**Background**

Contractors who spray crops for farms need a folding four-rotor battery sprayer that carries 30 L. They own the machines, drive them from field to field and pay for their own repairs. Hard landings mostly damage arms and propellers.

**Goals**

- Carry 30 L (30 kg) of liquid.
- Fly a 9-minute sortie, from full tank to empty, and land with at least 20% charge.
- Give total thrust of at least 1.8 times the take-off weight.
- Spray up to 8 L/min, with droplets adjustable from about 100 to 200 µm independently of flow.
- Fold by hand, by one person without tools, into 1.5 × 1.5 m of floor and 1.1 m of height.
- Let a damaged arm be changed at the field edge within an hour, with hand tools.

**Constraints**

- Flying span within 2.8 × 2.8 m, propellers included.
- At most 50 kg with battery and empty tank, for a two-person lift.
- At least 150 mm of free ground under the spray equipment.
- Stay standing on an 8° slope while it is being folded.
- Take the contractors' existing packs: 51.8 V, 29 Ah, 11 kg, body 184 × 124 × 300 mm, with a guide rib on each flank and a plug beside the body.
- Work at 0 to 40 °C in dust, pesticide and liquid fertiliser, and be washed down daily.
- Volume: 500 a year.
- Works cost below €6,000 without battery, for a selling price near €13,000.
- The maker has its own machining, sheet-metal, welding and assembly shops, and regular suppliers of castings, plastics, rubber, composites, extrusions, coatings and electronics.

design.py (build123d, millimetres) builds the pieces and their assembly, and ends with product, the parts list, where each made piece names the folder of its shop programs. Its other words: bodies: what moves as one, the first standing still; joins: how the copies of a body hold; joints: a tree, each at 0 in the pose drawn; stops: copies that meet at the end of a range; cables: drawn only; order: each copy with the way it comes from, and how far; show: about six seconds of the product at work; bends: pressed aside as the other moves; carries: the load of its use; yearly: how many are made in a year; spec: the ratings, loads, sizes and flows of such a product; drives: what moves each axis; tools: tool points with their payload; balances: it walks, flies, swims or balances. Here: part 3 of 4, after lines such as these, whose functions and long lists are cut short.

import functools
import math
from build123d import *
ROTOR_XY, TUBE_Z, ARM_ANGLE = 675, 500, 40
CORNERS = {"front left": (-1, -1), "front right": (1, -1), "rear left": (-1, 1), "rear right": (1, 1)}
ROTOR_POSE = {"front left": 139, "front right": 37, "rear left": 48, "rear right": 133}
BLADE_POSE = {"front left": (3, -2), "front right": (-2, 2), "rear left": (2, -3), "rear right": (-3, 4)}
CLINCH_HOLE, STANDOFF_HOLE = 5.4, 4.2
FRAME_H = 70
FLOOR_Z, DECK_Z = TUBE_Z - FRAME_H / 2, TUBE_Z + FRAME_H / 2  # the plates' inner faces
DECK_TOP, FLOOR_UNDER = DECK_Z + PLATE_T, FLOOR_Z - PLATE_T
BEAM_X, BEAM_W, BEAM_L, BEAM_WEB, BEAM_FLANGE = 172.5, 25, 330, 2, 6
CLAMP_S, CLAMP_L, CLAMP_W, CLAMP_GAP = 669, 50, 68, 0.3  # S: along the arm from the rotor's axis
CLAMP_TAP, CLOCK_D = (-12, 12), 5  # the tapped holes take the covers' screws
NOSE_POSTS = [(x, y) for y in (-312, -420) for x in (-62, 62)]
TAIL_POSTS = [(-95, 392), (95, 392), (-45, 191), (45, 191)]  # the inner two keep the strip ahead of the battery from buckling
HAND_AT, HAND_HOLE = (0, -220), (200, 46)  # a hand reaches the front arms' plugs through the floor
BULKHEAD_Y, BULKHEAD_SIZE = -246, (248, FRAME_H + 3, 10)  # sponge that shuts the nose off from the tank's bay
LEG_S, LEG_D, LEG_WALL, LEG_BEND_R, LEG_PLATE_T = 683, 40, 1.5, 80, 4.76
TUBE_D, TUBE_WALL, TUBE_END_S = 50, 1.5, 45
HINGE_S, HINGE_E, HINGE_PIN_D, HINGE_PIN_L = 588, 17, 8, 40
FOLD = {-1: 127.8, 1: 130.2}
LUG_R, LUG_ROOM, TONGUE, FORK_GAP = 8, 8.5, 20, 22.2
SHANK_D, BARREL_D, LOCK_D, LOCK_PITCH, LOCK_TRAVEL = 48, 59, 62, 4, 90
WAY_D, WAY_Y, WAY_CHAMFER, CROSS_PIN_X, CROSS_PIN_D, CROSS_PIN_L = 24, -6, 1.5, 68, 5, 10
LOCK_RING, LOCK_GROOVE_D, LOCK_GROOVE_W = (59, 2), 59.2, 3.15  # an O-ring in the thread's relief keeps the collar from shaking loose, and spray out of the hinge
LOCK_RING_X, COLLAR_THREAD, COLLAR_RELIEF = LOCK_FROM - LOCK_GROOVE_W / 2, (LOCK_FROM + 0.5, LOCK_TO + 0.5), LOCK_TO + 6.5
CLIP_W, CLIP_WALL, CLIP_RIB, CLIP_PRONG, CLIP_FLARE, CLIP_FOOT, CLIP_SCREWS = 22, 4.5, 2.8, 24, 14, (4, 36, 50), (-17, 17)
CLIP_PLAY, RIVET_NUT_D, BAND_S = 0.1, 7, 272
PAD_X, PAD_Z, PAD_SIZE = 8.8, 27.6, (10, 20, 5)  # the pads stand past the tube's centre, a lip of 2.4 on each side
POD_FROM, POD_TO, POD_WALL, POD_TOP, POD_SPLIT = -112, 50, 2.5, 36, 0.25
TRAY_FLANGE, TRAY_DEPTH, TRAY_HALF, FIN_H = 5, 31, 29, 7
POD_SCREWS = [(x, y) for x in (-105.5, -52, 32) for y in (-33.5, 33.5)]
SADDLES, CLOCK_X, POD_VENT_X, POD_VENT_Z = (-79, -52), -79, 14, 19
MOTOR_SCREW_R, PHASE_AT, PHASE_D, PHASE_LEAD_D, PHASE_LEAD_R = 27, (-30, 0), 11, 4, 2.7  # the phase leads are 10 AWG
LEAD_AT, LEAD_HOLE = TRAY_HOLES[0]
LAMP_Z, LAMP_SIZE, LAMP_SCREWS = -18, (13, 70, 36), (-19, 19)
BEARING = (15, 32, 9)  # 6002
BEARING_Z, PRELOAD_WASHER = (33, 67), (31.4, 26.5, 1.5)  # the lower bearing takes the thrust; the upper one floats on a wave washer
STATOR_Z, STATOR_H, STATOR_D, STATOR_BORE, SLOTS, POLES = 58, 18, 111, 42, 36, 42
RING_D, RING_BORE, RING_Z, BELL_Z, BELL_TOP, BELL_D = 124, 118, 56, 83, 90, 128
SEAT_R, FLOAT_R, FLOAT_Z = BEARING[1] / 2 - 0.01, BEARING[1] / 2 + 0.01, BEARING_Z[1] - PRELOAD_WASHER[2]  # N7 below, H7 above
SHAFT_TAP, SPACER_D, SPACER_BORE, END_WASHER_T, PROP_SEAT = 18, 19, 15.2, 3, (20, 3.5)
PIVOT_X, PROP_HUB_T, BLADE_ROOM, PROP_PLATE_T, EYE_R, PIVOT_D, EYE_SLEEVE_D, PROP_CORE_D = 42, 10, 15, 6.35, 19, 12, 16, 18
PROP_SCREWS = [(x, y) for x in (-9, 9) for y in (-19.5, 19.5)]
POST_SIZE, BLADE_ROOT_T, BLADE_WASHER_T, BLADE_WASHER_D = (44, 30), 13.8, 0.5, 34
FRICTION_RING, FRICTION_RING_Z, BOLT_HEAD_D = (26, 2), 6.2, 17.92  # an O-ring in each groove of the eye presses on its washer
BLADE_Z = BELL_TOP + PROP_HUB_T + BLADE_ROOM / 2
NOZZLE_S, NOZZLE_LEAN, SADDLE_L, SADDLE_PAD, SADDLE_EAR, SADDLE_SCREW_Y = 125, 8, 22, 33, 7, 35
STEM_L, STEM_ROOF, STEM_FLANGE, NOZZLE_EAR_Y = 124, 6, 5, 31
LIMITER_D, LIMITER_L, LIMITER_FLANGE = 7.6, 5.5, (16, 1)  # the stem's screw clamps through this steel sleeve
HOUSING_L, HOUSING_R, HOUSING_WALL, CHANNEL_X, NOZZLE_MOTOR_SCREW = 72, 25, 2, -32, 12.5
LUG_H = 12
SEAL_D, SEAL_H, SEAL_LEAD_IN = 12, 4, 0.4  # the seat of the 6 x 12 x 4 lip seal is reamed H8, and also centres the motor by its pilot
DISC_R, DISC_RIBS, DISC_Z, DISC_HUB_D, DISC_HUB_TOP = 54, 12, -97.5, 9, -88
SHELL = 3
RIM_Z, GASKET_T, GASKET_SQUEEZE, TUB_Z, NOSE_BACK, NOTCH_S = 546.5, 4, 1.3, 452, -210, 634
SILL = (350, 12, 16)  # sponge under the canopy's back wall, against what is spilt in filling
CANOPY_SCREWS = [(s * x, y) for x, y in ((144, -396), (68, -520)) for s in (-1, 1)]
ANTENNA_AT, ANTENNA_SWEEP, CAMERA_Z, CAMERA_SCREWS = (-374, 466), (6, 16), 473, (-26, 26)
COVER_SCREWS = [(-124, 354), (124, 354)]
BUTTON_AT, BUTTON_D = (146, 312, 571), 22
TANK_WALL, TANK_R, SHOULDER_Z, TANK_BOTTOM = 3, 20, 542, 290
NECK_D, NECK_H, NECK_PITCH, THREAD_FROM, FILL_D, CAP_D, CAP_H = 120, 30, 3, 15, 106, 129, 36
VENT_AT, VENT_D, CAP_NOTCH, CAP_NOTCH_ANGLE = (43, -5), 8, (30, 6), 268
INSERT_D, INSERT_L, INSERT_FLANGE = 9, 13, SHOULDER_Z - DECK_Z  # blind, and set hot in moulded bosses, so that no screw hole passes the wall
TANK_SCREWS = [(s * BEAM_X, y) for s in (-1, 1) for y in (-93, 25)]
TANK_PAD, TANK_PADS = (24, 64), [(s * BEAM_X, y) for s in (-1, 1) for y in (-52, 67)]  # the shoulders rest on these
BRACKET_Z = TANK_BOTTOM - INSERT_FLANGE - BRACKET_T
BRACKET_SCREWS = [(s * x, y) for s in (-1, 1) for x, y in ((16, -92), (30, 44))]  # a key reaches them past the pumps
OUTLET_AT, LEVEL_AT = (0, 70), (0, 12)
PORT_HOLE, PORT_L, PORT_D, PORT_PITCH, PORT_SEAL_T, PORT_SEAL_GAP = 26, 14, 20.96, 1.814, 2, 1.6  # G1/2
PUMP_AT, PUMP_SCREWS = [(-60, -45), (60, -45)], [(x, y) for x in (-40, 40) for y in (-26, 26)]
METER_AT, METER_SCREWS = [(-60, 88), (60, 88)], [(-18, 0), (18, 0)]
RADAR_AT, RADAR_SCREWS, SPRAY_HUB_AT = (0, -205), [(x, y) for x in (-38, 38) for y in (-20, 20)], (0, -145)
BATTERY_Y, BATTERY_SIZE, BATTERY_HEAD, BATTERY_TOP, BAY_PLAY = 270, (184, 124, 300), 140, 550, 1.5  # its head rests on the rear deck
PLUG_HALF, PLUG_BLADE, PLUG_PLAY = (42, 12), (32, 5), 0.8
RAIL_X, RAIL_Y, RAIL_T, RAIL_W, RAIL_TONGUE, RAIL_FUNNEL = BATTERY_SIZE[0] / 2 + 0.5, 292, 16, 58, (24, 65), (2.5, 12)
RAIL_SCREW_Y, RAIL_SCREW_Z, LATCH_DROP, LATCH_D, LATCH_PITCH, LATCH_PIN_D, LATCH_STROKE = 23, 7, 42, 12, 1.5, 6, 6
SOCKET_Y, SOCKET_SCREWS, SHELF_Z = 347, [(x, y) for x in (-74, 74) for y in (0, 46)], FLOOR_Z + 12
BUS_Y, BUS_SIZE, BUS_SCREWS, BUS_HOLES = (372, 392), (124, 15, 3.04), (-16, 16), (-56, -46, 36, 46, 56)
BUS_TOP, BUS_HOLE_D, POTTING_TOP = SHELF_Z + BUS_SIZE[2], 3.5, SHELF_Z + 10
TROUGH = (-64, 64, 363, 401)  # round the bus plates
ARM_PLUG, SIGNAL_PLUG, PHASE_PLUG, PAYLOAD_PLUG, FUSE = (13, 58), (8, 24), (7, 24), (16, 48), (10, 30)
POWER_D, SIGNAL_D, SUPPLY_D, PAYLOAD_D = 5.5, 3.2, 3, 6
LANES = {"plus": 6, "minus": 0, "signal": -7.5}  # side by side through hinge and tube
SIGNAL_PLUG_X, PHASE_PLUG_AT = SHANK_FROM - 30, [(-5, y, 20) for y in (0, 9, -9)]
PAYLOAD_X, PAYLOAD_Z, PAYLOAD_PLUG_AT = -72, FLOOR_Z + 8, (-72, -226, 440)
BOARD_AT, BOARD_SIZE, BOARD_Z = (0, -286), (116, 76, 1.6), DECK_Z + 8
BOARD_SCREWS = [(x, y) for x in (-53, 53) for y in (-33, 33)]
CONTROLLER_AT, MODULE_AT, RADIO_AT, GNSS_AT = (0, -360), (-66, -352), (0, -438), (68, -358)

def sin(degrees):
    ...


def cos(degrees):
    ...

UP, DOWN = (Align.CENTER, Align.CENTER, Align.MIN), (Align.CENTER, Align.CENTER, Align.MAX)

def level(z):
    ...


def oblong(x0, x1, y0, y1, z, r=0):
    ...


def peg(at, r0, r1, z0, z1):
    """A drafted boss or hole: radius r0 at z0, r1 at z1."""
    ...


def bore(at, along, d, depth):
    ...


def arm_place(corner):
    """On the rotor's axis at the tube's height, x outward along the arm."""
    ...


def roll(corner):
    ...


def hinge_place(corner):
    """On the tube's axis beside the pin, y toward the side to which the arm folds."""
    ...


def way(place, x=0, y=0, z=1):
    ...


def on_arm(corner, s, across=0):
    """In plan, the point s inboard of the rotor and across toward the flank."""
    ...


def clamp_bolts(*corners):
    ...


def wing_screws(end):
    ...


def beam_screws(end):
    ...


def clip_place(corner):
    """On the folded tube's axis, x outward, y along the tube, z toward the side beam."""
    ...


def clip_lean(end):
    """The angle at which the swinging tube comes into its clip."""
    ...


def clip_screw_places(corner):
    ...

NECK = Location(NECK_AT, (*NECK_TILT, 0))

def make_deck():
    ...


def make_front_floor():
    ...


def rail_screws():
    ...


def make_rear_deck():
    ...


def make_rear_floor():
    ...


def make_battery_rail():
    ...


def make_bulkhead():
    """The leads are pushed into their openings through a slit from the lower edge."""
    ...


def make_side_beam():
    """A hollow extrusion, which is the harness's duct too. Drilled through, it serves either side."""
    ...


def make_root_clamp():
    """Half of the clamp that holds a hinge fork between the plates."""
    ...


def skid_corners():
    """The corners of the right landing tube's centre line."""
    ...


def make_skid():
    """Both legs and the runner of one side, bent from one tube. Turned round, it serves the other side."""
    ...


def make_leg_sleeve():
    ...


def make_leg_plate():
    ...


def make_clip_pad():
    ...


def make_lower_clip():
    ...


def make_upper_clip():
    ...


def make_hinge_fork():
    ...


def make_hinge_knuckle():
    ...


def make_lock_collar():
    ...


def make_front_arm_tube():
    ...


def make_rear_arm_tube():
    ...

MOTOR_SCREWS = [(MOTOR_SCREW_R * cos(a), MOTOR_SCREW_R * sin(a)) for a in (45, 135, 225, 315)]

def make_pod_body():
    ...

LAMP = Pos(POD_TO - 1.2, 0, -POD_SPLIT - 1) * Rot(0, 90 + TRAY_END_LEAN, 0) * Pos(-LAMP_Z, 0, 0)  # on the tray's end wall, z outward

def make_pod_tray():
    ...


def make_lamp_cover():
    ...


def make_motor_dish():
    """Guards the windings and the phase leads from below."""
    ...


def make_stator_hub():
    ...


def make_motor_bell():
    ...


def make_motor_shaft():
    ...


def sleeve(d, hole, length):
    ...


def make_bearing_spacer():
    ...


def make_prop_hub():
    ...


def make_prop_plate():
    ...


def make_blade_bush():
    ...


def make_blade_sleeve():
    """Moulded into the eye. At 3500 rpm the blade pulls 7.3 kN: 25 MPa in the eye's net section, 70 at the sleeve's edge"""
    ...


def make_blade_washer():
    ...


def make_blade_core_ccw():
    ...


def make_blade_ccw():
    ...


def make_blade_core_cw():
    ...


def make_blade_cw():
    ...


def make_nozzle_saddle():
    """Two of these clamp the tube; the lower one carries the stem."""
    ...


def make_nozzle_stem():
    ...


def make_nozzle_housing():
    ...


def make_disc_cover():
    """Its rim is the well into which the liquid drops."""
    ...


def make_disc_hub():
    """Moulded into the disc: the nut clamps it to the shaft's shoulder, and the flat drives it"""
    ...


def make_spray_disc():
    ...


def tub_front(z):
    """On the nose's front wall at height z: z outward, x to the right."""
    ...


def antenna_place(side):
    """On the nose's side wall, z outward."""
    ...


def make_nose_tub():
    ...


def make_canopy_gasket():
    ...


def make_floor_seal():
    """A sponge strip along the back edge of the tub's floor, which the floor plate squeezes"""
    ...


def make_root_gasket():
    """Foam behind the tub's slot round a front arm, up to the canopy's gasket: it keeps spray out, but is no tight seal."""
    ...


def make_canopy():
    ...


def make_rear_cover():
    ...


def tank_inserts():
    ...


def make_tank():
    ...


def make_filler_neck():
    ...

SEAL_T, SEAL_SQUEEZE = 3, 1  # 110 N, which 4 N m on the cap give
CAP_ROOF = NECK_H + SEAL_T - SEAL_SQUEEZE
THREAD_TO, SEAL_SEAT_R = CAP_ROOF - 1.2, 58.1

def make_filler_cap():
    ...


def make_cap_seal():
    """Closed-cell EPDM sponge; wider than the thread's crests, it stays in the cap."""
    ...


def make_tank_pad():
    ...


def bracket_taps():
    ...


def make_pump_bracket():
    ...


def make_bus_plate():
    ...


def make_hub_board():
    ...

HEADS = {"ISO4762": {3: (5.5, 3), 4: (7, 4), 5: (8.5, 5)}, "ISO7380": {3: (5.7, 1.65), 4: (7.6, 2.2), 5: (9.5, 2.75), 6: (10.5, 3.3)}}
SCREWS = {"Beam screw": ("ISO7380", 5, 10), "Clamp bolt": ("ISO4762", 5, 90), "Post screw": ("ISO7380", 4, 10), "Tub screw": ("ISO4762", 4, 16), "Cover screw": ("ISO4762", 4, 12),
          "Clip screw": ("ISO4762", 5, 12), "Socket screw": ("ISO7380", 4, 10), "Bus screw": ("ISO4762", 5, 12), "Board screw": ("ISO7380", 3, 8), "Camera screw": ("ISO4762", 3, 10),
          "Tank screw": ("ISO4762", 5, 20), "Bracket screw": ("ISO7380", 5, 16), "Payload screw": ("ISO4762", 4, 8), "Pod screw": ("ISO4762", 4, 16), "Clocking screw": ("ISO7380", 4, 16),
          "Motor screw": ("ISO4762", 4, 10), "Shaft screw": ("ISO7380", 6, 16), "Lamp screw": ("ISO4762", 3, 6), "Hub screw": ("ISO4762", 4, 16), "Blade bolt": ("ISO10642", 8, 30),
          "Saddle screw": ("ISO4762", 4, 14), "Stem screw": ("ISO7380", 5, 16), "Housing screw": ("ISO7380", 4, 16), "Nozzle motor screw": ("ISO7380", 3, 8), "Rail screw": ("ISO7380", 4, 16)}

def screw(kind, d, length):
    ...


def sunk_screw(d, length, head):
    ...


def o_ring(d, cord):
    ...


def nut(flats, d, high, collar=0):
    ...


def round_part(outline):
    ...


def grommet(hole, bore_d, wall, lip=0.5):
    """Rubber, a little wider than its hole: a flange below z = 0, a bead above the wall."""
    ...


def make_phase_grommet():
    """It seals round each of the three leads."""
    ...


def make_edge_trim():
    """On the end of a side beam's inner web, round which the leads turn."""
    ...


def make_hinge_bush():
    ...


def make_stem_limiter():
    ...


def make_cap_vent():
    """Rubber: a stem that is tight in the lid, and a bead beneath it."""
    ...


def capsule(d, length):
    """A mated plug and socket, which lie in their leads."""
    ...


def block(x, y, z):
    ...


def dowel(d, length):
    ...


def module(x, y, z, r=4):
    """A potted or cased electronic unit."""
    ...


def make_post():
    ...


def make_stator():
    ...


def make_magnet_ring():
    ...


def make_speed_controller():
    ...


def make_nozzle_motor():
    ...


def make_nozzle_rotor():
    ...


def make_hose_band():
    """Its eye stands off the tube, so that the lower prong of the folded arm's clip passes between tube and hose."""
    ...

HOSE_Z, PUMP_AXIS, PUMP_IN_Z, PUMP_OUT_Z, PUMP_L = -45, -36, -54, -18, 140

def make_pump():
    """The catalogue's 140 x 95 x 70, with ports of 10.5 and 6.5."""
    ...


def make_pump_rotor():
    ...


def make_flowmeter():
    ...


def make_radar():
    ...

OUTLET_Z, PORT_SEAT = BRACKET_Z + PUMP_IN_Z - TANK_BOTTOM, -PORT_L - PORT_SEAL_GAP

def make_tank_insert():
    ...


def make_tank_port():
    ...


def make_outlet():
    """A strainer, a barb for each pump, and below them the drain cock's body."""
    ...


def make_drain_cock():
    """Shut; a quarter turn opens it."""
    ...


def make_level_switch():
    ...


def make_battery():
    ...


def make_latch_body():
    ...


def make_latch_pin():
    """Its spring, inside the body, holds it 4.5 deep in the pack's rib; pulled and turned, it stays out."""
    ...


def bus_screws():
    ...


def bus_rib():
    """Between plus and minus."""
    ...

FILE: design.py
def make_battery_socket():
    """The rails locate the pack; the plug has play in its pocket, and only the sprung contacts touch it."""
    (x0, x1, y0, y1), (a, b) = TROUGH, PLUG_BLADE
    pocket = lambda z, play: oblong(-a - play, a + play, -b - play, b + play, z, 2)
    with BuildPart() as socket:
        extrude(oblong(-80, 80, -12, 56, 0, 4), amount=SHELF_Z - FLOOR_Z)
        extrude(oblong(-PLUG_HALF[0], PLUG_HALF[0], -PLUG_HALF[1], PLUG_HALF[1], 0, 3), amount=32)
        loft([pocket(13, PLUG_PLAY), pocket(28, PLUG_PLAY), pocket(32, PLUG_PLAY + 2.5)], ruled=True, mode=Mode.SUBTRACT)
        with Locations((0, 0, 13)), GridLocations(36, 2 * b + PLUG_PLAY, 2, 2):
            Box(14, PLUG_PLAY, 13, align=UP)
        add(peg((0, 0), 3, 3, 0, 13), mode=Mode.SUBTRACT)  # the drain
        with BuildSketch(level(SHELF_Z - FLOOR_Z)), Locations((0, -SOCKET_Y)):
            add(oblong(x0 - 2, x1 + 2, y0 - 2, y1 + 2, 0, 3))
            add(oblong(*TROUGH, 0, 1), mode=Mode.SUBTRACT)
        extrude(amount=POTTING_TOP + 1 - SHELF_Z)
        add(Pos(0, -SOCKET_Y, -FLOOR_Z) * bus_rib())
        for at in SOCKET_SCREWS:
            add(peg(at, 2, 2, 0, 9), mode=Mode.SUBTRACT)
        for x, y in bus_screws():
            add(peg((x, y - SOCKET_Y), 2.5, 2.5, 1.5, 12), mode=Mode.SUBTRACT)
    return socket.part


def make_bus_potting():
    """Poured into the socket's trough, over the plates, their screws and the soldered ends of the leads."""
    with BuildPart() as potting:
        extrude(oblong(*TROUGH, SHELF_Z, 1), amount=POTTING_TOP - SHELF_Z)
        add(bus_rib(), mode=Mode.SUBTRACT)
        with BuildSketch(level(SHELF_Z)), Locations(*[(0, y) for y in BUS_Y]):
            RectangleRounded(*BUS_SIZE[:2], 3)
        extrude(amount=BUS_SIZE[2], mode=Mode.SUBTRACT)
        head, high = HEADS["ISO4762"][5]
        add([peg(at, head / 2, head / 2, BUS_TOP, BUS_TOP + high) for at in bus_screws()], mode=Mode.SUBTRACT)
        for y, feed in zip(BUS_Y, (FUSE[0], SUPPLY_D)):
            add([bore((x, y, BUS_TOP), (0, 0, 1), feed if x == BUS_HOLES[2] else POWER_D, 10) for x in BUS_HOLES], mode=Mode.SUBTRACT)
    return potting.part


def make_feed_fuse():
    """A holder with a screw cap; its tail stands in the plus bus plate."""
    r, tail = FUSE[0] / 2, BUS_HOLE_D / 2 - 0.05
    return round_part([(0, -3), (tail, -3), (tail, 0), (r, 0), (r, FUSE[1] - 0.5), (r - 0.5, FUSE[1]), (0, FUSE[1])])


def make_camera():
    with BuildPart() as camera:
        with BuildSketch():
            SlotOverall(104, 27)
        extrude(amount=13)
        chamfer(camera.edges().group_by(Axis.Z)[-1], 1.5)
        add([peg((x, 0), 10, 9, 12, 14.5) for x in (-39, 39)])
        add(peg((0, 0), 6, 7.5, 11, 13), mode=Mode.SUBTRACT)
        add([peg((x, 0), 1.5, 1.5, 0, 9) for x in CAMERA_SCREWS], mode=Mode.SUBTRACT)
    return camera.part


def make_antenna():
    with BuildPart() as antenna:
        add([peg((0, 0), 3.175, 3.175, -9, 0), peg((0, 0), 5.5, 5.5, 0, 12)])
        add(Pos(0, 0, 9) * Rot(0, math.hypot(*ANTENNA_SWEEP), 0) * round_part([(0, 0), (5, 0), (4.2, 92), (3, 95), (0, 96)]))
    return antenna.part


# ================================================================ every copy's place and body
ARM = {c: arm_place(c) for c in CORNERS}
HINGE = {c: hinge_place(c) for c in CORNERS}
ROTOR = {c: Pos(ARM[c].position) * Rot(0, 0, ROTOR_POSE[c]) for c in CORNERS}
PIVOT = {(c, k): ROTOR[c] * Rot(0, 0, 180 * k) * Pos(PIVOT_X, 0, BLADE_Z) * Rot(0, 0, BLADE_POSE[c][k]) for c in CORNERS for k in (0, 1)}
FRONT, REAR = [c for c in CORNERS if "front" in c], [c for c in CORNERS if "rear" in c]
CCW, CW = ([c for c, (sx, sy) in CORNERS.items() if sx * sy == hand] for hand in (1, -1))
STEM = {c: ARM[c] * Pos(-NOZZLE_S, 0, -SADDLE_PAD) * Rot(0, -NOZZLE_LEAN, 0) for c in REAR}
HEAD = {c: STEM[c] * Pos(0, 0, -STEM_L) for c in REAR}
FLIP, SIDES = Rot(180, 0, 0), ("left", "right")
BOARD_TOP = BOARD_Z + BOARD_SIZE[2]
RAILS = [Plane((side * (RAIL_X + RAIL_T), RAIL_Y, FLOOR_Z), x_dir=(0, 0, 1), z_dir=(-side, 0, 0)).location for side in (-1, 1)]
LATCH, POLES_OF_ARM = RAILS[1] * Pos(-LATCH_DROP, 0, 0) * FLIP, ("plus", "minus")


def lane_place(corner, lane, x, y=WAY_Y):
    """On a lead's lane through hinge and tube, z outward."""
    return HINGE[corner] * Pos(x, y, LANES[lane] * math.copysign(1, cos(roll(corner)))) * Rot(0, 90, 0)


def power_plug(corner, lane):
    """Over a hand hole in the floor, z toward the arm. Each plug passes the side beam and the hinge on its lead."""
    (sx, sy), drop = CORNERS[corner], 14 * (lane == "minus")
    return (Plane((sx * 45, HAND_AT[1], TUBE_Z + 15 - drop), z_dir=(sx, 0, 0)) if sy < 0 else Plane((sx * 120, 352, TUBE_Z + 6 - drop), z_dir=(0, -1, 0))).location


def at_level(points, z, turn=Rot()):
    return [("frame", Pos(x, y, z) * turn) for x, y in points]


def each(places, body, *spots):
    """One copy for each spot on each of the places; body is "frame", or the link of that corner."""
    return [(body if body == "frame" else f"{c} {body}", place * spot) for c, place in places.items() for spot in spots or [Pos()]]


def only(places, corners):
    return {c: places[c] for c in corners}


def on_pivots(spot, corners=CORNERS, own=False):
    return [(f"{c} blade {k + 1}" if own else f"{c} rotor", place * spot) for (c, k), place in PIVOT.items() if c in corners]


ON_CLAMP = Pos(-CLAMP_S, 0, 0)
COPIES = {
    "Front floor": at_level([(0, 0)], FLOOR_UNDER), "Rear floor": at_level([(0, 0)], FLOOR_UNDER), "Deck": at_level([(0, 0)], DECK_Z), "Rear deck": at_level([(0, 0)], DECK_Z),
    "Side beam": at_level([(-BEAM_X, 0), (BEAM_X, 0)], TUBE_Z),
    "Edge trim": [("frame", Pos(side * (BEAM_X - BEAM_W / 2 + BEAM_WEB / 2), end * BEAM_L / 2, TUBE_Z) * Rot(0, 0, 90 - 90 * end)) for side in (-1, 1) for end in (-1, 1)],
    "Bulkhead": [("frame", Pos(0, BULKHEAD_Y, TUBE_Z) * Rot(90, 0, 0))],
    "Beam screw": at_level(beam_screws(-1) + beam_screws(1), FLOOR_UNDER, FLIP) + at_level(beam_screws(-1) + beam_screws(1), DECK_TOP),
    "Root clamp": each(ARM, "frame", ON_CLAMP * FLIP, ON_CLAMP),
    "Clocking pin": each(ARM, "frame", ON_CLAMP * Pos(0, 0, 20.5)),
    "Clamp bolt": at_level(clamp_bolts(*CORNERS), DECK_TOP), "Clamp nut": at_level(clamp_bolts(*CORNERS), FLOOR_UNDER - LEG_PLATE_T, FLIP),
    "Post": at_level(NOSE_POSTS + TAIL_POSTS, FLOOR_Z), "Post screw": at_level(NOSE_POSTS + TAIL_POSTS, DECK_TOP) + at_level(TAIL_POSTS, FLOOR_UNDER, FLIP),
    "Clinch nut": at_level(CANOPY_SCREWS + COVER_SCREWS, DECK_Z, FLIP),
    "Skid": [("frame", Rot(0, 0, 180)), ("frame", Pos())], "Leg plate": each(ARM, "frame", Pos(-CLAMP_S, 0, FLOOR_UNDER - TUBE_Z)),
    "Leg sleeve": at_level([on_arm(c, LEG_S) for c in CORNERS], skid_corners()[0].Z, FLIP),
    "Lower clip": [("frame", clip_place(c)) for c in FRONT], "Upper clip": [("frame", clip_place(c)) for c in REAR],
    "Clip pad": [("frame", clip_place(c) * Rot(0, -clip_lean(CORNERS[c][1]), 0) * turn * Pos(PAD_X + 0.2 + PAD_SIZE[0] / 2, 0, -PAD_Z)) for c in CORNERS for turn in (Rot(), FLIP)],
    "Rivet nut": [("frame", p) for c in CORNERS for p in clip_screw_places(c)],
    "Clip screw": [("frame", p * Pos(0, 0, CLIP_FOOT[0] - 0.25)) for c in CORNERS for p in clip_screw_places(c)],
    # folding joints and arms
    "Hinge fork": each(HINGE, "frame"), "Hinge pin": each(HINGE, "frame", Pos(0, HINGE_E, -HINGE_PIN_L / 2)), "Hinge knuckle": each(HINGE, "arm"),

    "Lock ring": each(HINGE, "frame", Pos(LOCK_RING_X, 0, 0) * Rot(0, 90, 0)), "Arm plug": [("frame", power_plug(c, lane)) for c in CORNERS for lane in POLES_OF_ARM],
    "Signal plug": [("frame", lane_place(c, "signal", SIGNAL_PLUG_X)) for c in CORNERS],
    "Hinge bush": each(HINGE, "arm", Pos(0, HINGE_E, TONGUE / 2), Pos(0, HINGE_E, -TONGUE / 2) * FLIP),
    "Front arm tube": each(only(HINGE, FRONT), "arm"), "Rear arm tube": each(only(HINGE, REAR), "arm"),
    "Cross pin": each(HINGE, "arm", *[turn * Pos(CROSS_PIN_X, 0, TUBE_D / 2 - CROSS_PIN_L) for turn in (Rot(), FLIP)]), "Lock collar": each(HINGE, "collar"),
    # pods and motors
    "Pod body": each(ARM, "arm"), "Pod tray": each(ARM, "arm"), "Pod screw": each(ARM, "arm", *[Pos(x, y, -POD_SPLIT - TRAY_FLANGE) * FLIP for x, y in POD_SCREWS]),
    "Clocking screw": each(ARM, "arm", Pos(CLOCK_X, 0, POD_TOP)), "Speed controller": each(ARM, "arm"),
    "Lamp": each(ARM, "arm", LAMP * Pos(1, 0, 0)), "Lamp cover": each(ARM, "arm", LAMP), "Lamp screw": each(ARM, "arm", *[LAMP * Pos(0, y, 2.5) for y in LAMP_SCREWS]),
    "Motor dish": each(ARM, "arm"), "Stator hub": each(ARM, "arm"), "Stator": each(ARM, "arm"), "Phase grommet": each(ARM, "arm", Pos(*PHASE_AT, POD_TOP - 3)),
    "Phase plug": each(ARM, "arm", *[Pos(at) * Rot(0, 90, 0) for at in PHASE_PLUG_AT]), "Preload washer": each(ARM, "arm", Pos(0, 0, FLOAT_Z)),
    "Motor screw": each(ARM, "arm", *[Pos(x, y, POD_TOP - 3) * FLIP for x, y in MOTOR_SCREWS]),
    "Bearing outer ring": each(ARM, "arm", *[Pos(0, 0, z) for z in BEARING_Z]), "Bearing inner ring": each(ROTOR, "rotor", *[Pos(0, 0, z) for z in BEARING_Z]),
    "Bearing spacer": each(ROTOR, "rotor", Pos(0, 0, BEARING_Z[0] + BEARING[2])), "Motor shaft": each(ROTOR, "rotor"), "Motor bell": each(ROTOR, "rotor"), "Magnet ring": each(ROTOR, "rotor"),
    "Shaft washer": each(ROTOR, "rotor", Pos(0, 0, BEARING_Z[0] - END_WASHER_T)), "Shaft screw": each(ROTOR, "rotor", Pos(0, 0, BEARING_Z[0] - END_WASHER_T) * FLIP),
    # propellers
    "Prop hub": each(ROTOR, "rotor", Pos(0, 0, BELL_TOP)), "Hub screw": each(ROTOR, "rotor", *[Pos(x, y, BELL_TOP + PROP_HUB_T) for x, y in PROP_SCREWS]),
    "Prop plate": each(ROTOR, "rotor", Pos(0, 0, BLADE_Z + BLADE_ROOM / 2)), "Blade bush": on_pivots(Pos(0, 0, -BLADE_ROOM / 2)),
    "Blade washer": on_pivots(Pos(0, 0, -BLADE_ROOM / 2)) + on_pivots(Pos(0, 0, BLADE_ROOM / 2 - BLADE_WASHER_T)),
    "Friction ring": on_pivots(Pos(0, 0, -FRICTION_RING_Z), own=True) + on_pivots(Pos(0, 0, FRICTION_RING_Z), own=True), "Blade bolt": on_pivots(Pos(0, 0, BLADE_ROOM / 2 + PROP_PLATE_T)),
    "Blade sleeve": on_pivots(Pos(0, 0, -BLADE_ROOT_T / 2), own=True), "Blade CCW": on_pivots(Pos(), CCW, True), "Blade CW": on_pivots(Pos(), CW, True),
    "Blade core CCW": on_pivots(Pos(), CCW, True), "Blade core CW": on_pivots(Pos(), CW, True),
    # nozzles
    "Nozzle saddle": each(only(ARM, REAR), "arm", Pos(-NOZZLE_S, 0, 0) * FLIP, Pos(-NOZZLE_S, 0, 0)),
    "Saddle screw": each(only(ARM, REAR), "arm", *[Pos(-NOZZLE_S, 0, 0) * turn * Pos(0, -SADDLE_SCREW_Y, SADDLE_EAR) for turn in (FLIP, Rot())]),
    "Nozzle stem": each(STEM, "arm"), "Stem limiter": each(only(ARM, REAR), "arm", Pos(-NOZZLE_S, 0, -SADDLE_PAD)),
    "Stem screw": each(only(ARM, REAR), "arm", Pos(-NOZZLE_S, 0, -SADDLE_PAD - LIMITER_L - LIMITER_FLANGE[1]) * FLIP), "Nozzle housing": each(HEAD, "arm"),
    "Housing screw": each(HEAD, "arm", *[Pos(0, y, STEM_FLANGE) for y in (-NOZZLE_EAR_Y, NOZZLE_EAR_Y)]), "Nozzle motor": each(HEAD, "arm"), "Nozzle rotor": each(HEAD, "disc"),
    "Nozzle motor screw": each(HEAD, "arm", *[Pos(0, y, -HOUSING_L) * FLIP for y in (-NOZZLE_MOTOR_SCREW, NOZZLE_MOTOR_SCREW)]),
    "Shaft seal": each(HEAD, "arm", Pos(0, 0, -HOUSING_L - SEAL_H)), "Check valve": each(HEAD, "arm", Pos(CHANNEL_X, 0, 0)),
    "Spray disc": each(HEAD, "disc"), "Disc hub": each(HEAD, "disc"), "Disc cover": each(HEAD, "disc"), "Disc nut": each(HEAD, "disc", Pos(0, 0, DISC_Z - 2.5) * FLIP),
    "Hose band": each(only(ARM, REAR), "arm", Pos(-BAND_S, 0, 0)), "Tray grommet": each(only(ARM, REAR), "arm", Pos(*LEAD_AT, -TRAY_DEPTH)),
    # covers
    "Nose tub": at_level([(0, 0)], 0), "Tub screw": at_level(NOSE_POSTS, FLOOR_UNDER - SHELL, FLIP), "Canopy gasket": at_level([(0, 0)], RIM_Z), "Canopy": at_level([(0, 0)], 0),
    "Root gasket": each(only(ARM, FRONT), "frame", Pos(-CLAMP_S + CLAMP_L / 2, 0, 0) * Plane.YZ.location), "Rear cover": at_level([(0, 0)], 0),
    "Floor seal": at_level([(0, 0)], TUB_Z + SHELL),
    "Sill strip": at_level([(0, NOSE_BACK - SHELL / 2)], DECK_TOP), "Cover screw": at_level(CANOPY_SCREWS + wing_screws(-1) + COVER_SCREWS + wing_screws(1), DECK_TOP + SHELL),
    # tank and pumps
    "Tank": at_level([(0, 0)], 0), "Filler neck": [("frame", NECK)], "Filler cap": [("cap", NECK)], "Cap seal": [("cap", NECK * Pos(0, 0, CAP_ROOF - SEAL_T))],
    "Cap vent": [("cap", NECK * Pos(*VENT_AT, CAP_ROOF + 3))], "Strainer": [("frame", NECK * Pos(0, 0, 3))], "Tank pad": at_level(TANK_PADS, DECK_Z),
    "Tank insert": [("frame", Pos(at)) for at in tank_inserts()], "Tank screw": at_level(TANK_SCREWS, DECK_Z - BEAM_FLANGE, FLIP),
    "Tank port": at_level([OUTLET_AT, LEVEL_AT], TANK_BOTTOM), "Port seal": at_level([OUTLET_AT, LEVEL_AT], TANK_BOTTOM - PORT_L - (PORT_SEAL_GAP + PORT_SEAL_T) / 2),
    "Outlet": at_level([OUTLET_AT], TANK_BOTTOM), "Drain cock": [("drain", Pos(*OUTLET_AT, TANK_BOTTOM))], "Level switch": at_level([LEVEL_AT], TANK_BOTTOM),
    "Payload plug": [("frame", Pos(PAYLOAD_PLUG_AT) * FLIP)],
    "Pump bracket": at_level([(0, 0)], BRACKET_Z), "Bracket screw": at_level(BRACKET_SCREWS, BRACKET_Z, FLIP), "Payload screw": at_level(bracket_taps(), BRACKET_Z - 3, FLIP),
    "Pump": at_level(PUMP_AT, BRACKET_Z), "Pump rotor": [(f"{side} pump", Pos(*at, BRACKET_Z)) for side, at in zip(SIDES, PUMP_AT)],
    "Flowmeter": at_level(METER_AT, BRACKET_Z), "Radar": at_level([RADAR_AT], BRACKET_Z), "Spray hub": at_level([SPRAY_HUB_AT], BRACKET_Z, FLIP),
    # electrics
    "Battery": [("battery", Pos(0, BATTERY_Y, 0))], "Battery socket": at_level([(0, SOCKET_Y)], FLOOR_Z), "Bus potting": at_level([(0, 0)], 0),
    "Battery rail": [("frame", place) for place in RAILS], "Rail screw": at_level(rail_screws(), FLOOR_UNDER, FLIP) + at_level(rail_screws(), DECK_TOP),
    "Latch body": [("frame", LATCH)], "Latch pin": [("latch", LATCH)],
    "Socket screw": at_level([(x, SOCKET_Y + y) for x, y in SOCKET_SCREWS], FLOOR_UNDER, FLIP),
    "Bus plate": at_level([(0, y) for y in BUS_Y], SHELF_Z), "Bus screw": at_level(bus_screws(), BUS_TOP), "Feed fuse": at_level([(BUS_HOLES[2], BUS_Y[0])], BUS_TOP),
    "Hub board": at_level([BOARD_AT], BOARD_Z), "Board standoff": at_level([(BOARD_AT[0] + x, BOARD_AT[1] + y) for x, y in BOARD_SCREWS], DECK_Z),
    "Board screw": at_level([(BOARD_AT[0] + x, BOARD_AT[1] + y) for x, y in BOARD_SCREWS], BOARD_TOP),
    "Flight controller": at_level([CONTROLLER_AT], DECK_TOP), "Power module": at_level([MODULE_AT], DECK_TOP), "Radio": at_level([RADIO_AT], DECK_TOP),
    "Satellite receiver": at_level([GNSS_AT], DECK_TOP),
    "Camera": [("frame", tub_front(CAMERA_Z))], "Camera screw": [("frame", tub_front(CAMERA_Z) * Pos(x, 0, -SHELL) * FLIP) for x in CAMERA_SCREWS],
    "Antenna": [("frame", antenna_place(side)) for side in (-1, 1)], "Antenna nut": [("frame", antenna_place(side) * Pos(0, 0, -SHELL) * FLIP) for side in (-1, 1)],
    "Stop button": at_level([BUTTON_AT[:2]], BUTTON_AT[2] - 3), "Button nut": at_level([BUTTON_AT[:2]], BUTTON_AT[2] - 3 - SHELL, FLIP),
}


def placed(name, piece=None):
    piece = piece or screw(*SCREWS[name])
    return [place * piece for body, place in COPIES[name]]


if __name__ == "__main__":
    assembly = Compound(children=[
        *placed("Front floor", make_front_floor()),  # Front floor
        *placed("Rear floor", make_rear_floor()),  # Rear floor
        *placed("Deck", make_deck()),  # Deck
        *placed("Rear deck", make_rear_deck()),  # Rear deck
        *placed("Side beam", make_side_beam()),  # Side beam
        *placed("Edge trim", make_edge_trim()),  # Edge trim
        *placed("Bulkhead", make_bulkhead()),  # Bulkhead
        *placed("Beam screw"),  # Beam screw
        *placed("Root clamp", make_root_clamp()),  # Root clamp
        *placed("Clocking pin", dowel(CLOCK_D, 14)),  # Clocking pin
        *placed("Clamp bolt"),  # Clamp bolt
        *placed("Clamp nut", nut(8, 5, 4.7, 1.5)),  # Clamp nut
        *placed("Post", make_post()),  # Post
        *placed("Post screw"),  # Post screw
        *placed("Clinch nut", round_part([(2, -0.9), (CLINCH_HOLE / 2, -0.9), (CLINCH_HOLE / 2, 0), (3.95, 0), (3.95, 2), (2, 2)])),  # Clinch nut
        *placed("Skid", make_skid()),  # Skid
        *placed("Leg plate", make_leg_plate()),  # Leg plate
        *placed("Leg sleeve", make_leg_sleeve()),  # Leg sleeve
        *placed("Lower clip", make_lower_clip()),  # Lower clip
        *placed("Upper clip", make_upper_clip()),  # Upper clip
        *placed("Clip pad", make_clip_pad()),  # Clip pad
        *placed("Rivet nut", round_part([(2.5, 0), (RIVET_NUT_D / 2, 0), (RIVET_NUT_D / 2, -12), (2.5, -12)])),  # Rivet nut
        *placed("Clip screw"),  # Clip screw
        *placed("Hinge fork", make_hinge_fork()),  # Hinge fork
        *placed("Hinge pin", dowel(HINGE_PIN_D, HINGE_PIN_L)),  # Hinge pin
        *placed("Hinge knuckle", make_hinge_knuckle()),  # Hinge knuckle
        *placed("Hinge bush", make_hinge_bush()),  # Hinge bush
        *placed("Lock ring", o_ring(*LOCK_RING)),  # Lock ring
        *placed("Arm plug", capsule(*ARM_PLUG)),  # Arm plug
        *placed("Signal plug", capsule(*SIGNAL_PLUG)),  # Signal plug
        *placed("Front arm tube", make_front_arm_tube()),  # Front arm tube
        *placed("Rear arm tube", make_rear_arm_tube()),  # Rear arm tube
        *placed("Cross pin", dowel(CROSS_PIN_D, CROSS_PIN_L)),  # Cross pin
        *placed("Lock collar", make_lock_collar()),  # Lock collar
        *placed("Pod body", make_pod_body()),  # Pod body
        *placed("Pod tray", make_pod_tray()),  # Pod tray
        *placed("Pod screw"),  # Pod screw
        *placed("Clocking screw"),  # Clocking screw
        *placed("Speed controller", make_speed_controller()),  # Speed controller
        *placed("Lamp", module(20, 22, 4, 2)),  # Lamp
        *placed("Lamp cover", make_lamp_cover()),  # Lamp cover
        *placed("Lamp screw"),  # Lamp screw
        *placed("Motor dish", make_motor_dish()),  # Motor dish
        *placed("Stator hub", make_stator_hub()),  # Stator hub
        *placed("Stator", make_stator()),  # Stator
        *placed("Motor screw"),  # Motor screw
        *placed("Phase grommet", make_phase_grommet()),  # Phase grommet
        *placed("Phase plug", capsule(*PHASE_PLUG)),  # Phase plug
        *placed("Preload washer", sleeve(*PRELOAD_WASHER)),  # Preload washer
        *placed("Bearing outer ring", sleeve(BEARING[1], 21, BEARING[2])),  # Bearing outer ring
        *placed("Bearing inner ring", sleeve(20.4, BEARING[0], BEARING[2])),  # Bearing inner ring
        *placed("Bearing spacer", make_bearing_spacer()),  # Bearing spacer
        *placed("Motor shaft", make_motor_shaft()),  # Motor shaft
        *placed("Motor bell", make_motor_bell()),  # Motor bell
        *placed("Magnet ring", make_magnet_ring()),  # Magnet ring
        *placed("Shaft washer", sleeve(SPACER_D, 6.4, END_WASHER_T)),  # Shaft washer
        *placed("Shaft screw"),  # Shaft screw
        *placed("Prop hub", make_prop_hub()),  # Prop hub
        *placed("Hub screw"),  # Hub screw
        *placed("Prop plate", make_prop_plate()),  # Prop plate
        *placed("Blade bush", make_blade_bush()),  # Blade bush
        *placed("Blade washer", make_blade_washer()),  # Blade washer
        *placed("Blade sleeve", make_blade_sleeve()),  # Blade sleeve
        *placed("Friction ring", o_ring(*FRICTION_RING)),  # Friction ring
        *placed("Blade bolt", sunk_screw(*SCREWS["Blade bolt"][1:], BOLT_HEAD_D)),  # Blade bolt
        *placed("Blade core CCW", make_blade_core_ccw()),  # Blade core CCW
        *placed("Blade core CW", make_blade_core_cw()),  # Blade core CW
        *placed("Blade CCW", make_blade_ccw()),  # Blade CCW
        *placed("Blade CW", make_blade_cw()),  # Blade CW
        *placed("Nozzle saddle", make_nozzle_saddle()),  # Nozzle saddle
        *placed("Saddle screw"),  # Saddle screw
        *placed("Nozzle stem", make_nozzle_stem()),  # Nozzle stem
        *placed("Stem limiter", make_stem_limiter()),  # Stem limiter
        *placed("Stem screw"),  # Stem screw
        *placed("Nozzle housing", make_nozzle_housing()),  # Nozzle housing
        *placed("Housing screw"),  # Housing screw
        *placed("Nozzle motor", make_nozzle_motor()),  # Nozzle motor
        *placed("Nozzle rotor", make_nozzle_rotor()),  # Nozzle rotor
        *placed("Nozzle motor screw"),  # Nozzle motor screw
        *placed("Shaft seal", sleeve(SEAL_D + 0.3, 6, SEAL_H)),  # Shaft seal
        *placed("Check valve", round_part([(1.8, -HOUSING_L), (2.35, -HOUSING_L), (2.35, -LUG_H), (3, -LUG_H), (3, 0), (5.3, 0), (5.3, 14), (3.2, 16), (3.2, 28), (1.8, 28)])),  # Check valve
        *placed("Spray disc", make_spray_disc()),  # Spray disc
        *placed("Disc hub", make_disc_hub()),  # Disc hub
        *placed("Disc cover", make_disc_cover()),  # Disc cover
        *placed("Disc nut", nut(7, 4, 3.2, 1.8)),  # Disc nut
        *placed("Hose band", make_hose_band()),  # Hose band
        *placed("Tray grommet", grommet(LEAD_HOLE, 4, POD_WALL)),  # Tray grommet
        *placed("Nose tub", make_nose_tub()),  # Nose tub
        *placed("Tub screw"),  # Tub screw
        *placed("Canopy gasket", make_canopy_gasket()),  # Canopy gasket
        *placed("Canopy", make_canopy()),  # Canopy
        *placed("Root gasket", make_root_gasket()),  # Root gasket
        *placed("Floor seal", make_floor_seal()),  # Floor seal
        *placed("Sill strip", block(*SILL)),  # Sill strip
        *placed("Rear cover", make_rear_cover()),  # Rear cover
        *placed("Cover screw"),  # Cover screw
        *placed("Tank", make_tank()),  # Tank
        *placed("Filler neck", make_filler_neck()),  # Filler neck
        *placed("Filler cap", make_filler_cap()),  # Filler cap
        *placed("Cap seal", make_cap_seal()),  # Cap seal
        *placed("Cap vent", make_cap_vent()),  # Cap vent
        *placed("Strainer", round_part([(0, -70), (42, -70), (49.5, 0), (54.5, 0), (54.5, 1.5), (48.5, 1.5), (41, -69), (0, -69)])),  # Strainer
        *placed("Tank insert", make_tank_insert()),  # Tank insert
        *placed("Tank pad", make_tank_pad()),  # Tank pad
        *placed("Tank screw"),  # Tank screw
        *placed("Tank port", make_tank_port()),  # Tank port
        *placed("Port seal", sleeve(28, 21.2, PORT_SEAL_T)),  # Port seal
        *placed("Outlet", make_outlet()),  # Outlet
        *placed("Drain cock", make_drain_cock()),  # Drain cock
        *placed("Level switch", make_level_switch()),  # Level switch
        *placed("Payload plug", capsule(*PAYLOAD_PLUG)),  # Payload plug
        *placed("Pump bracket", make_pump_bracket()),  # Pump bracket
        *placed("Bracket screw"),  # Bracket screw
        *placed("Payload screw"),  # Payload screw
        *placed("Pump", make_pump()),  # Pump
        *placed("Pump rotor", make_pump_rotor()),  # Pump rotor
        *placed("Flowmeter", make_flowmeter()),  # Flowmeter
        *placed("Radar", make_radar()),  # Radar
        *placed("Spray hub", module(80, 30, 22)),  # Spray hub
        *placed("Battery", make_battery()),  # Battery
        *placed("Battery rail", make_battery_rail()),  # Battery rail
        *placed("Rail screw"),  # Rail screw
        *placed("Latch body", make_latch_body()),  # Latch body
        *placed("Latch pin", make_latch_pin()),  # Latch pin
        *placed("Battery socket", make_battery_socket()),  # Battery socket
        *placed("Socket screw"),  # Socket screw
        *placed("Bus plate", make_bus_plate()),  # Bus plate
        *placed("Bus screw"),  # Bus screw
        *placed("Feed fuse", make_feed_fuse()),  # Feed fuse
        *placed("Bus potting", make_bus_potting()),  # Bus potting
        *placed("Hub board", make_hub_board()),  # Hub board
        *placed("Board standoff", sleeve(STANDOFF_HOLE, 3, 8)),  # Board standoff
        *placed("Board screw"),  # Board screw
        *placed("Flight controller", module(72, 50, 18)),  # Flight controller
        *placed("Power module", module(36, 50, 14)),  # Power module
        *placed("Radio", module(70, 44, 16)),  # Radio
        *placed("Satellite receiver", round_part([(0, 0), (25, 0), (25, 11), (20, 15), (0, 16)])),  # Satellite receiver
        *placed("Camera", make_camera()),  # Camera
        *placed("Camera screw"),  # Camera screw
        *placed("Antenna", make_antenna()),  # Antenna
        *placed("Antenna nut", nut(8, 6.35, 2)),  # Antenna nut
        *placed("Stop button", round_part([(0, -22), (9, -22), (9, -12), (BUTTON_D / 2, -12), (BUTTON_D / 2, 0), (15, 0), (15, 6), (13, 9), (0, 10)])),  # Stop button
        *placed("Button nut", nut(25, BUTTON_D, 3)),  # Button nut
    ])


# ================================================================ the product
ALU, HARD, SHEET, BLACK, WHITE = "aluminium 6061-T6", "aluminium 7075-T6", "aluminium 6061-T6", "#24282d anodised", "#eceeef paint"
MADE = {
    "Front floor": (SHEET, BLACK), "Rear floor": (SHEET, BLACK), "Deck": (SHEET, BLACK), "Rear deck": (SHEET, BLACK), "Side beam": (ALU, BLACK), "Root clamp": (ALU, BLACK),
    "Skid": (ALU, "#1b1c1f paint"), "Leg plate": (SHEET, "#1b1c1f paint"),
    "Lower clip": ("PA6-GF30", "#22252a plastic"), "Upper clip": ("PA6-GF30", "#22252a plastic"),
    "Clip pad": ("rubber EPDM", "black rubber"), "Hinge fork": (ALU, BLACK), "Hinge knuckle": (ALU, BLACK), "Lock collar": (ALU, BLACK),
    "Front arm tube": (ALU, "#2b3138 paint"), "Rear arm tube": (ALU, "#2b3138 paint"),
    "Pod body": ("aluminium A380", WHITE), "Pod tray": ("aluminium A380", WHITE), "Lamp cover": ("PC", "#e4e2d8 plastic"), "Motor dish": ("PA6-GF30", "#eceeef plastic"),
    "Stator hub": (ALU, "aluminium"), "Bearing spacer": ("stainless steel 303", "stainless steel"), "Motor shaft": ("stainless steel 420", "stainless steel"), "Motor bell": (ALU, WHITE),
    "Prop hub": (HARD, WHITE), "Prop plate": (HARD, WHITE), "Blade bush": ("stainless steel 303", "stainless steel"), "Blade washer": ("acetal (POM)", "black plastic"),
    "Blade CCW": ("PA6-GF30", "#59646f plastic"), "Blade CW": ("PA6-GF30", "#59646f plastic"),
    "Blade core CCW": ("PA6-GF30", "#59646f plastic"), "Blade core CW": ("PA6-GF30", "#59646f plastic"),
    "Nozzle saddle": (ALU, BLACK), "Nozzle stem": ("TPU", "black rubber"), "Nozzle housing": ("aluminium A380", "#1b1c1f paint"), "Spray disc": ("PP-GF30", "#3c4856 plastic"),
    "Disc cover": ("PP-GF30", "#3c4856 plastic"), "Nose tub": ("ASA", "#141416 plastic"), "Canopy gasket": ("foam", "black rubber"), "Canopy": ("ASA", "#55536b plastic"),
    "Root gasket": ("foam", "black rubber"), "Rear cover": ("ASA", "#55566a plastic"), "Tank": ("HDPE", "#eef1f1 plastic"), "Filler neck": ("HDPE", "#eef1f1 plastic"),
    "Filler cap": ("HDPE", "#4d555b plastic"), "Cap seal": ("foam", "black rubber"), "Pump bracket": (SHEET, BLACK), "Bus plate": ("copper", "tin"), "Hub board": ("FR4", "green plastic"),
    "Tank pad": ("rubber EPDM", "black rubber"), "Blade sleeve": ("brass C360", "brass"), "Leg sleeve": (ALU, "aluminium"), "Battery rail": ("acetal (POM)", "black plastic"),
    "Bulkhead": ("foam", "black rubber"),
}


def thread(male, d, pitch, start, end):
    return {"male": male, "d": d, "pitch": pitch, "from": list(start), "to": list(end)}


def tapped(d, points, z0, z1):
    return [thread(False, d, {3: 0.5, 4: 0.7, 5: 0.8}[d], (x, y, z0), (x, y, z1)) for x, y in points]


def unit(name, grams, finish="black plastic", **more):
    return {"bought": name, "grams": grams, "finish": finish, **more}


NOZZLE_MOTOR, PUMP = "brushless spray motor with driver 52 V 150 W IP67", "diaphragm pump with brushless motor and driver 52 V 60 W 8 L/min 5 bar IP67"
OUTLET, PLUNGER = "tank outlet G1/2 with 50 mesh strainer, two barbs and drain cock", "indexing plunger M12 x 1.5 with rest position, 6 mm pin, stainless"
PORT_THREAD = [thread(True, PORT_D, PORT_PITCH, (0, 0, PORT_SEAT), (0, 0, 0))]
ROTOR_MOTOR = "frameless outrunner motor 111 x 18, 36 slots, 42 poles, 92 rpm/V, 52 V 2000 W"
BOUGHT = {
    **{name: {"bought": f"{kind} M{d}x{length}", "finish": "stainless steel"} for name, (kind, d, length) in SCREWS.items()},
    "Clocking pin": {"bought": f"ISO2338 {CLOCK_D}x14"}, "Cross pin": {"bought": f"ISO2338 {CROSS_PIN_D}x{CROSS_PIN_L}"},
    "Clamp nut": {"bought": "ISO7040 M5", "finish": "stainless steel"}, "Disc nut": {"bought": "ISO10511 M4", "finish": "stainless steel"},
    "Clinch nut": {"bought": "CLINCH M4"}, "Board standoff": {"bought": "STANDOFF M3x8"},
    "Bearing outer ring": {"bought": "BEARING 6002"}, "Bearing inner ring": {"bought": "BEARING 6002"},
    "Post": unit("hexagon spacer M4 x 70, aluminium", 7, "aluminium", material=ALU, threads=tapped(4, [(0, 0)], 0, 13) + tapped(4, [(0, 0)], FRAME_H, FRAME_H - 13)),
    "Rivet nut": unit("blind rivet nut M5, small head", 2, "stainless steel", material="stainless steel 304", threads=tapped(5, [(0, 0)], 0, -12)),
    "Hinge pin": unit(f"hardened and ground dowel ISO 8734 {HINGE_PIN_D} m6 x {HINGE_PIN_L}", 16, "stainless steel", material="stainless steel 420"),
    "Hinge bush": unit("flanged plain bush 8 x 10 x 10", 3, "bronze", material="phosphor bronze"),
    "Lock ring": {"bought": "ORING {}x{}".format(*LOCK_RING), "material": "rubber EPDM"}, "Friction ring": {"bought": "ORING {}x{}".format(*FRICTION_RING), "material": "rubber EPDM"},
    "Arm plug": unit("shrouded single-pole bullet plug and socket, 7 mm, 150 A", 12), "Phase plug": unit("shrouded bullet plug and socket, 6 mm, 100 A, 200 A peak", 5),
    "Signal plug": unit("keyed plug and socket, 4 poles, IP67", 4), "Payload plug": unit("keyed circular plug and socket, 6 poles, 10 A, IP67", 18),
    "Edge trim": unit("edge trim for 2 mm sheet, EPDM", 1.5, "black rubber", material="rubber EPDM"),
    "Preload washer": unit("wave spring washer for a 32 mm bearing, 60 N at 1.5 high", 1, "steel", material="spring steel"),
    "Floor seal": unit("self-adhesive EPDM sponge strip 8 x 10", 5, "black rubber", material="foam"),
    "Bus potting": unit("two-part polyurethane potting compound", 35),
    "Latch body": unit(PLUNGER, 16, "stainless steel", threads=[thread(True, LATCH_D, LATCH_PITCH, (0, 0, 0), (0, 0, -11))]), "Latch pin": unit(PLUNGER, 12),
    "Disc hub": unit("knurled insert hub 9 x 12 for a 5 mm D shaft", 4, "stainless steel", material="stainless steel 303"),
    "Feed fuse": unit("sealed holder with solder tail and fuse 20 A 125 V", 6),
    "Stem limiter": unit("flanged compression limiter M5 x 5.5", 2, "stainless steel", material="stainless steel 304"),
    "Sill strip": unit("self-adhesive EPDM sponge strip 12 x 16", 9, "black rubber", material="foam"),
    "Shaft washer": unit("hardened shaft end washer 6.4 x 19 x 3", 6, "stainless steel", material="stainless steel 420"),
    "Speed controller": unit("potted FOC speed controller 61 V 80 A, 200 A peak, CAN, flying leads, two fused outlets", 170),
    "Lamp": unit("LED position lamp with driver 52 V 1 W", 4, "white plastic"),
    "Stator": unit(ROTOR_MOTOR, 640, "copper"),
    "Magnet ring": unit(ROTOR_MOTOR, 330, "#17181a paint"),
    "Nozzle motor": unit(NOZZLE_MOTOR, 120, threads=tapped(3, [(0, -NOZZLE_MOTOR_SCREW), (0, NOZZLE_MOTOR_SCREW)], -HOUSING_L + 3, -HOUSING_L + 10)),
    "Nozzle rotor": unit(NOZZLE_MOTOR, 70, "stainless steel", threads=[thread(True, 4, 0.7, (0, 0, DISC_Z - 1.5), (0, 0, DISC_Z - 9))]),
    "Shaft seal": unit("rotary lip seal 6 x 12 x 4 FKM", 1, "black rubber", material="rubber FKM"),
    "Check valve": unit("anti-drip check valve 0.3 bar, M6, with barb for 8 mm hose and outlet tube", 12, "stainless steel", threads=[thread(True, 6, 1, (0, 0, 0), (0, 0, -LUG_H))]),
    "Hose band": unit("tube clip 50 mm with stand-off eye for 8 mm hose", 6),
    "Cap vent": unit("push-in tank vent valve 8 mm", 1, "#4d555b plastic", material="rubber EPDM"),
    "Strainer": unit("filler strainer basket 110 mm, 30 mesh", 30, "white plastic"),
    "Tank insert": unit("blind knurled heat-set insert M5 with spacer flange", 8, "stainless steel", material="stainless steel 316", threads=tapped(5, [(0, 0)], -INSERT_FLANGE, 10)),
    "Tank port": unit("spin-weld boss G1/2", 8, "white plastic", material="HDPE", threads=[thread(False, PORT_D, PORT_PITCH, (0, 0, -PORT_L), (0, 0, TANK_WALL))]),
    "Port seal": unit("flat seal G1/2 x 2, FKM", 1, "black rubber", material="rubber FKM"),
    "Outlet": unit(OUTLET, 42, threads=PORT_THREAD), "Drain cock": unit(OUTLET, 6),
    "Phase grommet": unit("sealing grommet 11 for three leads of 4, EPDM", 0.8, "black rubber", material="rubber EPDM"),
    "Tray grommet": unit("grommet 6 x 4 EPDM", 0.2, "black rubber", material="rubber EPDM"),
    "Level switch": unit("float level switch G1/2 5 V", 18, "white plastic", threads=PORT_THREAD),
    "Pump": unit(PUMP, 535), "Pump rotor": unit(PUMP, 150, "steel"), "Flowmeter": unit("turbine flowmeter 0.3 to 8 L/min 5 V", 35),
    "Radar": unit("24 GHz height radar 12 V 2 W CAN", 110), "Spray hub": unit("potted spray hub 61 V 5 A CAN", 70),
    "Battery": unit("smart lithium pack 14S 51.8 V 29 Ah with protection, thermistor, switch and CAN", 11000, "#25272b plastic"),
    "Battery socket": unit("drained blade battery socket 61 V 300 A, 600 A for 30 s, with floating contacts and three data pins", 230,
                           threads=tapped(4, SOCKET_SCREWS, 0, 9) + tapped(5, [(x, y - SOCKET_Y) for x, y in bus_screws()], 12, 1.5)),
    "Flight controller": unit("spraying flight controller 5 V 3 W", 90, "#33363b paint"), "Power module": unit("flight controller power module 100 V to 5 V 3 A", 40),
    "Radio": unit("radio and video link 12 V 5 W", 70), "Satellite receiver": unit("GNSS receiver with compass 5 V 1 W", 45),
    "Camera": unit("FPV camera with two LED lamps 12 V 6 W IP67", 55, "#1d1e20 plastic", threads=tapped(3, [(x, 0) for x in CAMERA_SCREWS], 0, 9)),
    "Antenna": unit("rod antenna 2.4 GHz on SMA bulkhead", 14, threads=[thread(True, 6.35, 0.706, (0, 0, 0), (0, 0, -9))]),
    "Antenna nut": unit("SMA nut 1/4-36", 0.4, "brass", threads=[thread(False, 6.35, 0.706, (0, 0, 0), (0, 0, 2))]),
    "Stop button": unit("latching stop button 22 mm 24 V 1 A IP67", 25, "#2c3550 plastic", threads=[thread(True, BUTTON_D, 1, (0, 0, 0), (0, 0, -12))]),
    "Button nut": unit("panel nut M22 x 1", 3, threads=[thread(False, BUTTON_D, 1, (0, 0, 0), (0, 0, 3))]),
}
PIECES = {name: {"folder": name.lower().replace(" ", "_"), "material": material, "finish": finish} for name, (material, finish) in MADE.items()} | BOUGHT
PIECES["Filler neck"]["threads"] = [thread(True, NECK_D, NECK_PITCH, (0, 0, NECK_H - 2), (0, 0, THREAD_FROM - 2))]
PIECES["Filler cap"]["threads"] = [thread(False, NECK_D, NECK_PITCH, (0, 0, THREAD_FROM), (0, 0, THREAD_TO - 5))]


def copies(name, group=0, of=1):
    """The names of a piece's copies, or of one of their equal groups."""
    size = len(COPIES[name]) // of
    return [f"{name}-{k + 1}" for k in range(group * size, (group + 1) * size)]

def blade(corner, k, layer="Blade"):
    name = f"{layer} CCW" if corner in CCW else f"{layer} CW"
    return f"{name}-{[body for body, place in COPIES[name]].index(f'{corner} blade {k + 1}') + 1}"


def clip_of(corner):
    return f"Lower clip-{FRONT.index(corner) + 1}" if corner in FRONT else f"Upper clip-{REAR.index(corner) + 1}"


def pairs(first, second, how):
    """Joins each copy of first to the copy of second in whose group it stands."""
    hosts = copies(second)
    return [[name, host, how] for k, host in enumerate(hosts) for name in copies(first, k, len(hosts))]


BODIES = {"frame": ["Front floor-1"]}
for piece_name, spots in COPIES.items():
    for number, (body_name, _) in enumerate(spots, 1):
        if body_name != "frame":
            BODIES.setdefault(body_name, []).append(f"{piece_name}-{number}")

SKIDS, TUBES = copies("Skid"), copies("Front arm tube") + copies("Rear arm tube")
JOINS = [
    *[[name, "Deck-1" if k < 4 else "Rear deck-1", "press"] for k, name in enumerate(copies("Clinch nut"))], *pairs("Board standoff", "Deck", "press"),
    *[[name, f"Side beam-{k // 2 % 2 + 1}", "crimp"] for k, name in enumerate(copies("Rivet nut"))], *pairs("Edge trim", "Side beam", "clamp"),
    *[[f"{name}-{k + 1}", SKIDS[k % 2], "weld"] for name in ("Leg plate", "Leg sleeve") for k in range(4)],  # TIG, all round, above and below the plate
    *[[f"Clocking pin-{k}", f"Root clamp-{2 * k}", "press"] for k in range(1, 5)],
    *[[pad, clip_of(c), "glue"] for k, c in enumerate(CORNERS) for pad in copies("Clip pad", k, 4)],
    *pairs("Hinge pin", "Hinge fork", "press"), *pairs("Hinge bush", "Hinge knuckle", "press"), *pairs("Cross pin", "Hinge knuckle", "press"),
    *[[f"{name}-{n}", tube, how] for n, tube in enumerate(TUBES, 1) for name, how in (("Hinge knuckle", "glue"), ("Pod body", "clamp"), ("Pod tray", "clamp"))],
    *pairs("Speed controller", "Pod tray", "glue"), *pairs("Lamp", "Pod tray", "glue"), *pairs("Motor dish", "Pod body", "glue"),  # silicone
    *pairs("Stator", "Stator hub", "glue"), *pairs("Bearing outer ring", "Stator hub", "press")[::2], *pairs("Motor shaft", "Motor bell", "press"), *pairs("Magnet ring", "Motor bell", "glue"),
    *[[f"Blade sleeve-{2 * n + k + 1}", blade(c, k, layer), "overmould"] for n, c in enumerate(CORNERS) for k in (0, 1) for layer in ("Blade core", "Blade")],
    *[[blade(c, k, "Blade core"), blade(c, k), "overmould"] for c in CORNERS for k in (0, 1)], *pairs("Disc hub", "Spray disc", "overmould"),
    *[[name, TUBES[k + 2], "clamp"] for k in range(2) for name in copies("Nozzle saddle", k, 2) + copies("Hose band", k, 2)],
    *pairs("Shaft seal", "Nozzle housing", "press"), ["Feed fuse-1", "Bus plate-1", "solder"], *pairs("Bus potting", "Battery socket", "glue"),
    *pairs("Disc cover", "Spray disc", "weld"),  # ultrasonic, on the ribs
    *pairs("Bulkhead", "Front floor", "glue"), *pairs("Floor seal", "Nose tub", "glue"), *pairs("Canopy gasket", "Nose tub", "glue"), *[[f"Root gasket-{k}", f"Root clamp-{2 * k}", "glue"] for k in (1, 2)],
    *pairs("Filler neck", "Tank", "weld"), *pairs("Tank port", "Tank", "weld"),  # spin welds
    *pairs("Tank insert", "Tank", "press"), *pairs("Phase grommet", "Pod body", "press"), *[[f"Tray grommet-{n}", f"Pod tray-{n + 2}", "press"] for n in (1, 2)],
    *pairs("Cap vent", "Filler cap", "press"), *pairs("Cap seal", "Filler cap", "press"), *pairs("Strainer", "Filler neck", "rests"), *pairs("Tank pad", "Side beam", "glue"),
    # on foam tape, from which they peel off
    *[[f"{name}-1", "Deck-1", "glue"] for name in ("Flight controller", "Power module", "Radio", "Satellite receiver", "Sill strip")], *pairs("Spray hub", "Pump bracket", "glue"),
]

# ---------------------------------------------------------------- axes
BLADE_SWING = (-107.2, 108.8)  # each way, until the blade's neck meets the post
UNLOCKED = 360 * LOCK_TRAVEL / LOCK_PITCH
STOWED = {-1: 138, 1: 0}  # where the folded blades point, from outward along the arm toward the nose


def stowed(corner):
    """The collar drawn back, the propeller turned and its blades laid side by side."""
    sx, sy = CORNERS[corner]
    aim = math.degrees(math.atan2(sy * sin(ARM_ANGLE), sx * cos(ARM_ANGLE))) + sx * sy * STOWED[sy]
    turn = (aim - 90 - ROTOR_POSE[corner] + 180) % 360 - 180
    return {f"{corner} lock": UNLOCKED, f"{corner} rotor": round(turn), f"{corner} blade 1": 88 - BLADE_POSE[corner][0], f"{corner} blade 2": -88 - BLADE_POSE[corner][1]}


def joint(name, kind, on, moves, place, axis=(0, 0, 1), **more):
    return {"name": name, "type": kind, "on": on, "moves": moves, "at": list(place.position), "axis": list(way(place, *axis)), **more}


JOINTS, STOPS, DRIVES = [], [], []
for n, c in enumerate(CORNERS, 1):
    fold = FOLD[CORNERS[c][1]]
    JOINTS += [joint(f"{c} fold", "hinge", "frame", f"{c} arm", HINGE[c] * Pos(0, HINGE_E, 0), range=[0, fold], after=stowed(c), holds_by=[f"Lock collar-{n}", f"Hinge fork-{n}"]),
               joint(f"{c} lock", "screw", f"{c} arm", f"{c} collar", HINGE[c], (1, 0, 0), pitch=LOCK_PITCH, range=[0, UNLOCKED], comes_out=True),
               joint(f"{c} rotor", "hinge", f"{c} arm", f"{c} rotor", ROTOR[c] * Pos(0, 0, STATOR_Z))]
    STOPS += [{"joint": f"{c} fold", "at": 0, "between": [f"Hinge knuckle-{n}", f"Hinge fork-{n}"]}, {"joint": f"{c} fold", "at": fold, "between": [TUBES[n - 1], clip_of(c)]}]
    # 92 rpm/V gives 0.104 N m/A: 77 A for 18 kg of thrust at 2400 rpm, 173 A for 37.8 kg at 3500
    DRIVES.append({"joint": f"{c} rotor", "by": [f"Stator-{n}", f"Magnet ring-{n}"], "rated": 8, "peak": 18, "speed": 21600})
    for k in (0, 1):
        ends = [round(swing - BLADE_POSE[c][k], 1) for swing in (BLADE_SWING if c in CCW else (-BLADE_SWING[1], -BLADE_SWING[0]))]
        JOINTS.append(joint(f"{c} blade {k + 1}", "hinge", f"{c} rotor", f"{c} blade {k + 1}", PIVOT[c, k], range=ends, holds_by=[f"{name}-{2 * n - 1 + k}" for name in ("Friction ring", "Blade washer")]))
        STOPS += [{"joint": f"{c} blade {k + 1}", "at": end, "between": [blade(c, k), f"Prop hub-{n}"]} for end in ends]
for n, (side, c) in enumerate(zip(SIDES, REAR), 1):
    JOINTS += [joint(f"{side} disc", "hinge", f"{c} arm", f"{c} disc", HEAD[c] * Pos(0, 0, -HOUSING_L)),
               joint(f"{side} pump", "hinge", "frame", f"{side} pump", Pos(*PUMP_AT[n - 1], BRACKET_Z + PUMP_AXIS), (0, 1, 0))]
    # Flinging the liquid takes flow x speed x radius squared: 0.095 N m give 3700 rpm (250 um) at 5 L/min, 15000 rpm (60 um) at 1.2 L/min
    DRIVES += [{"joint": f"{side} disc", "by": [f"Nozzle motor-{n}", f"Nozzle rotor-{n}"], "rated": 0.095, "peak": 0.2, "speed": 90000},
               {"joint": f"{side} pump", "by": [f"Pump-{n}", f"Pump rotor-{n}"], "rated": 0.19, "peak": 0.4, "speed": 18000}]
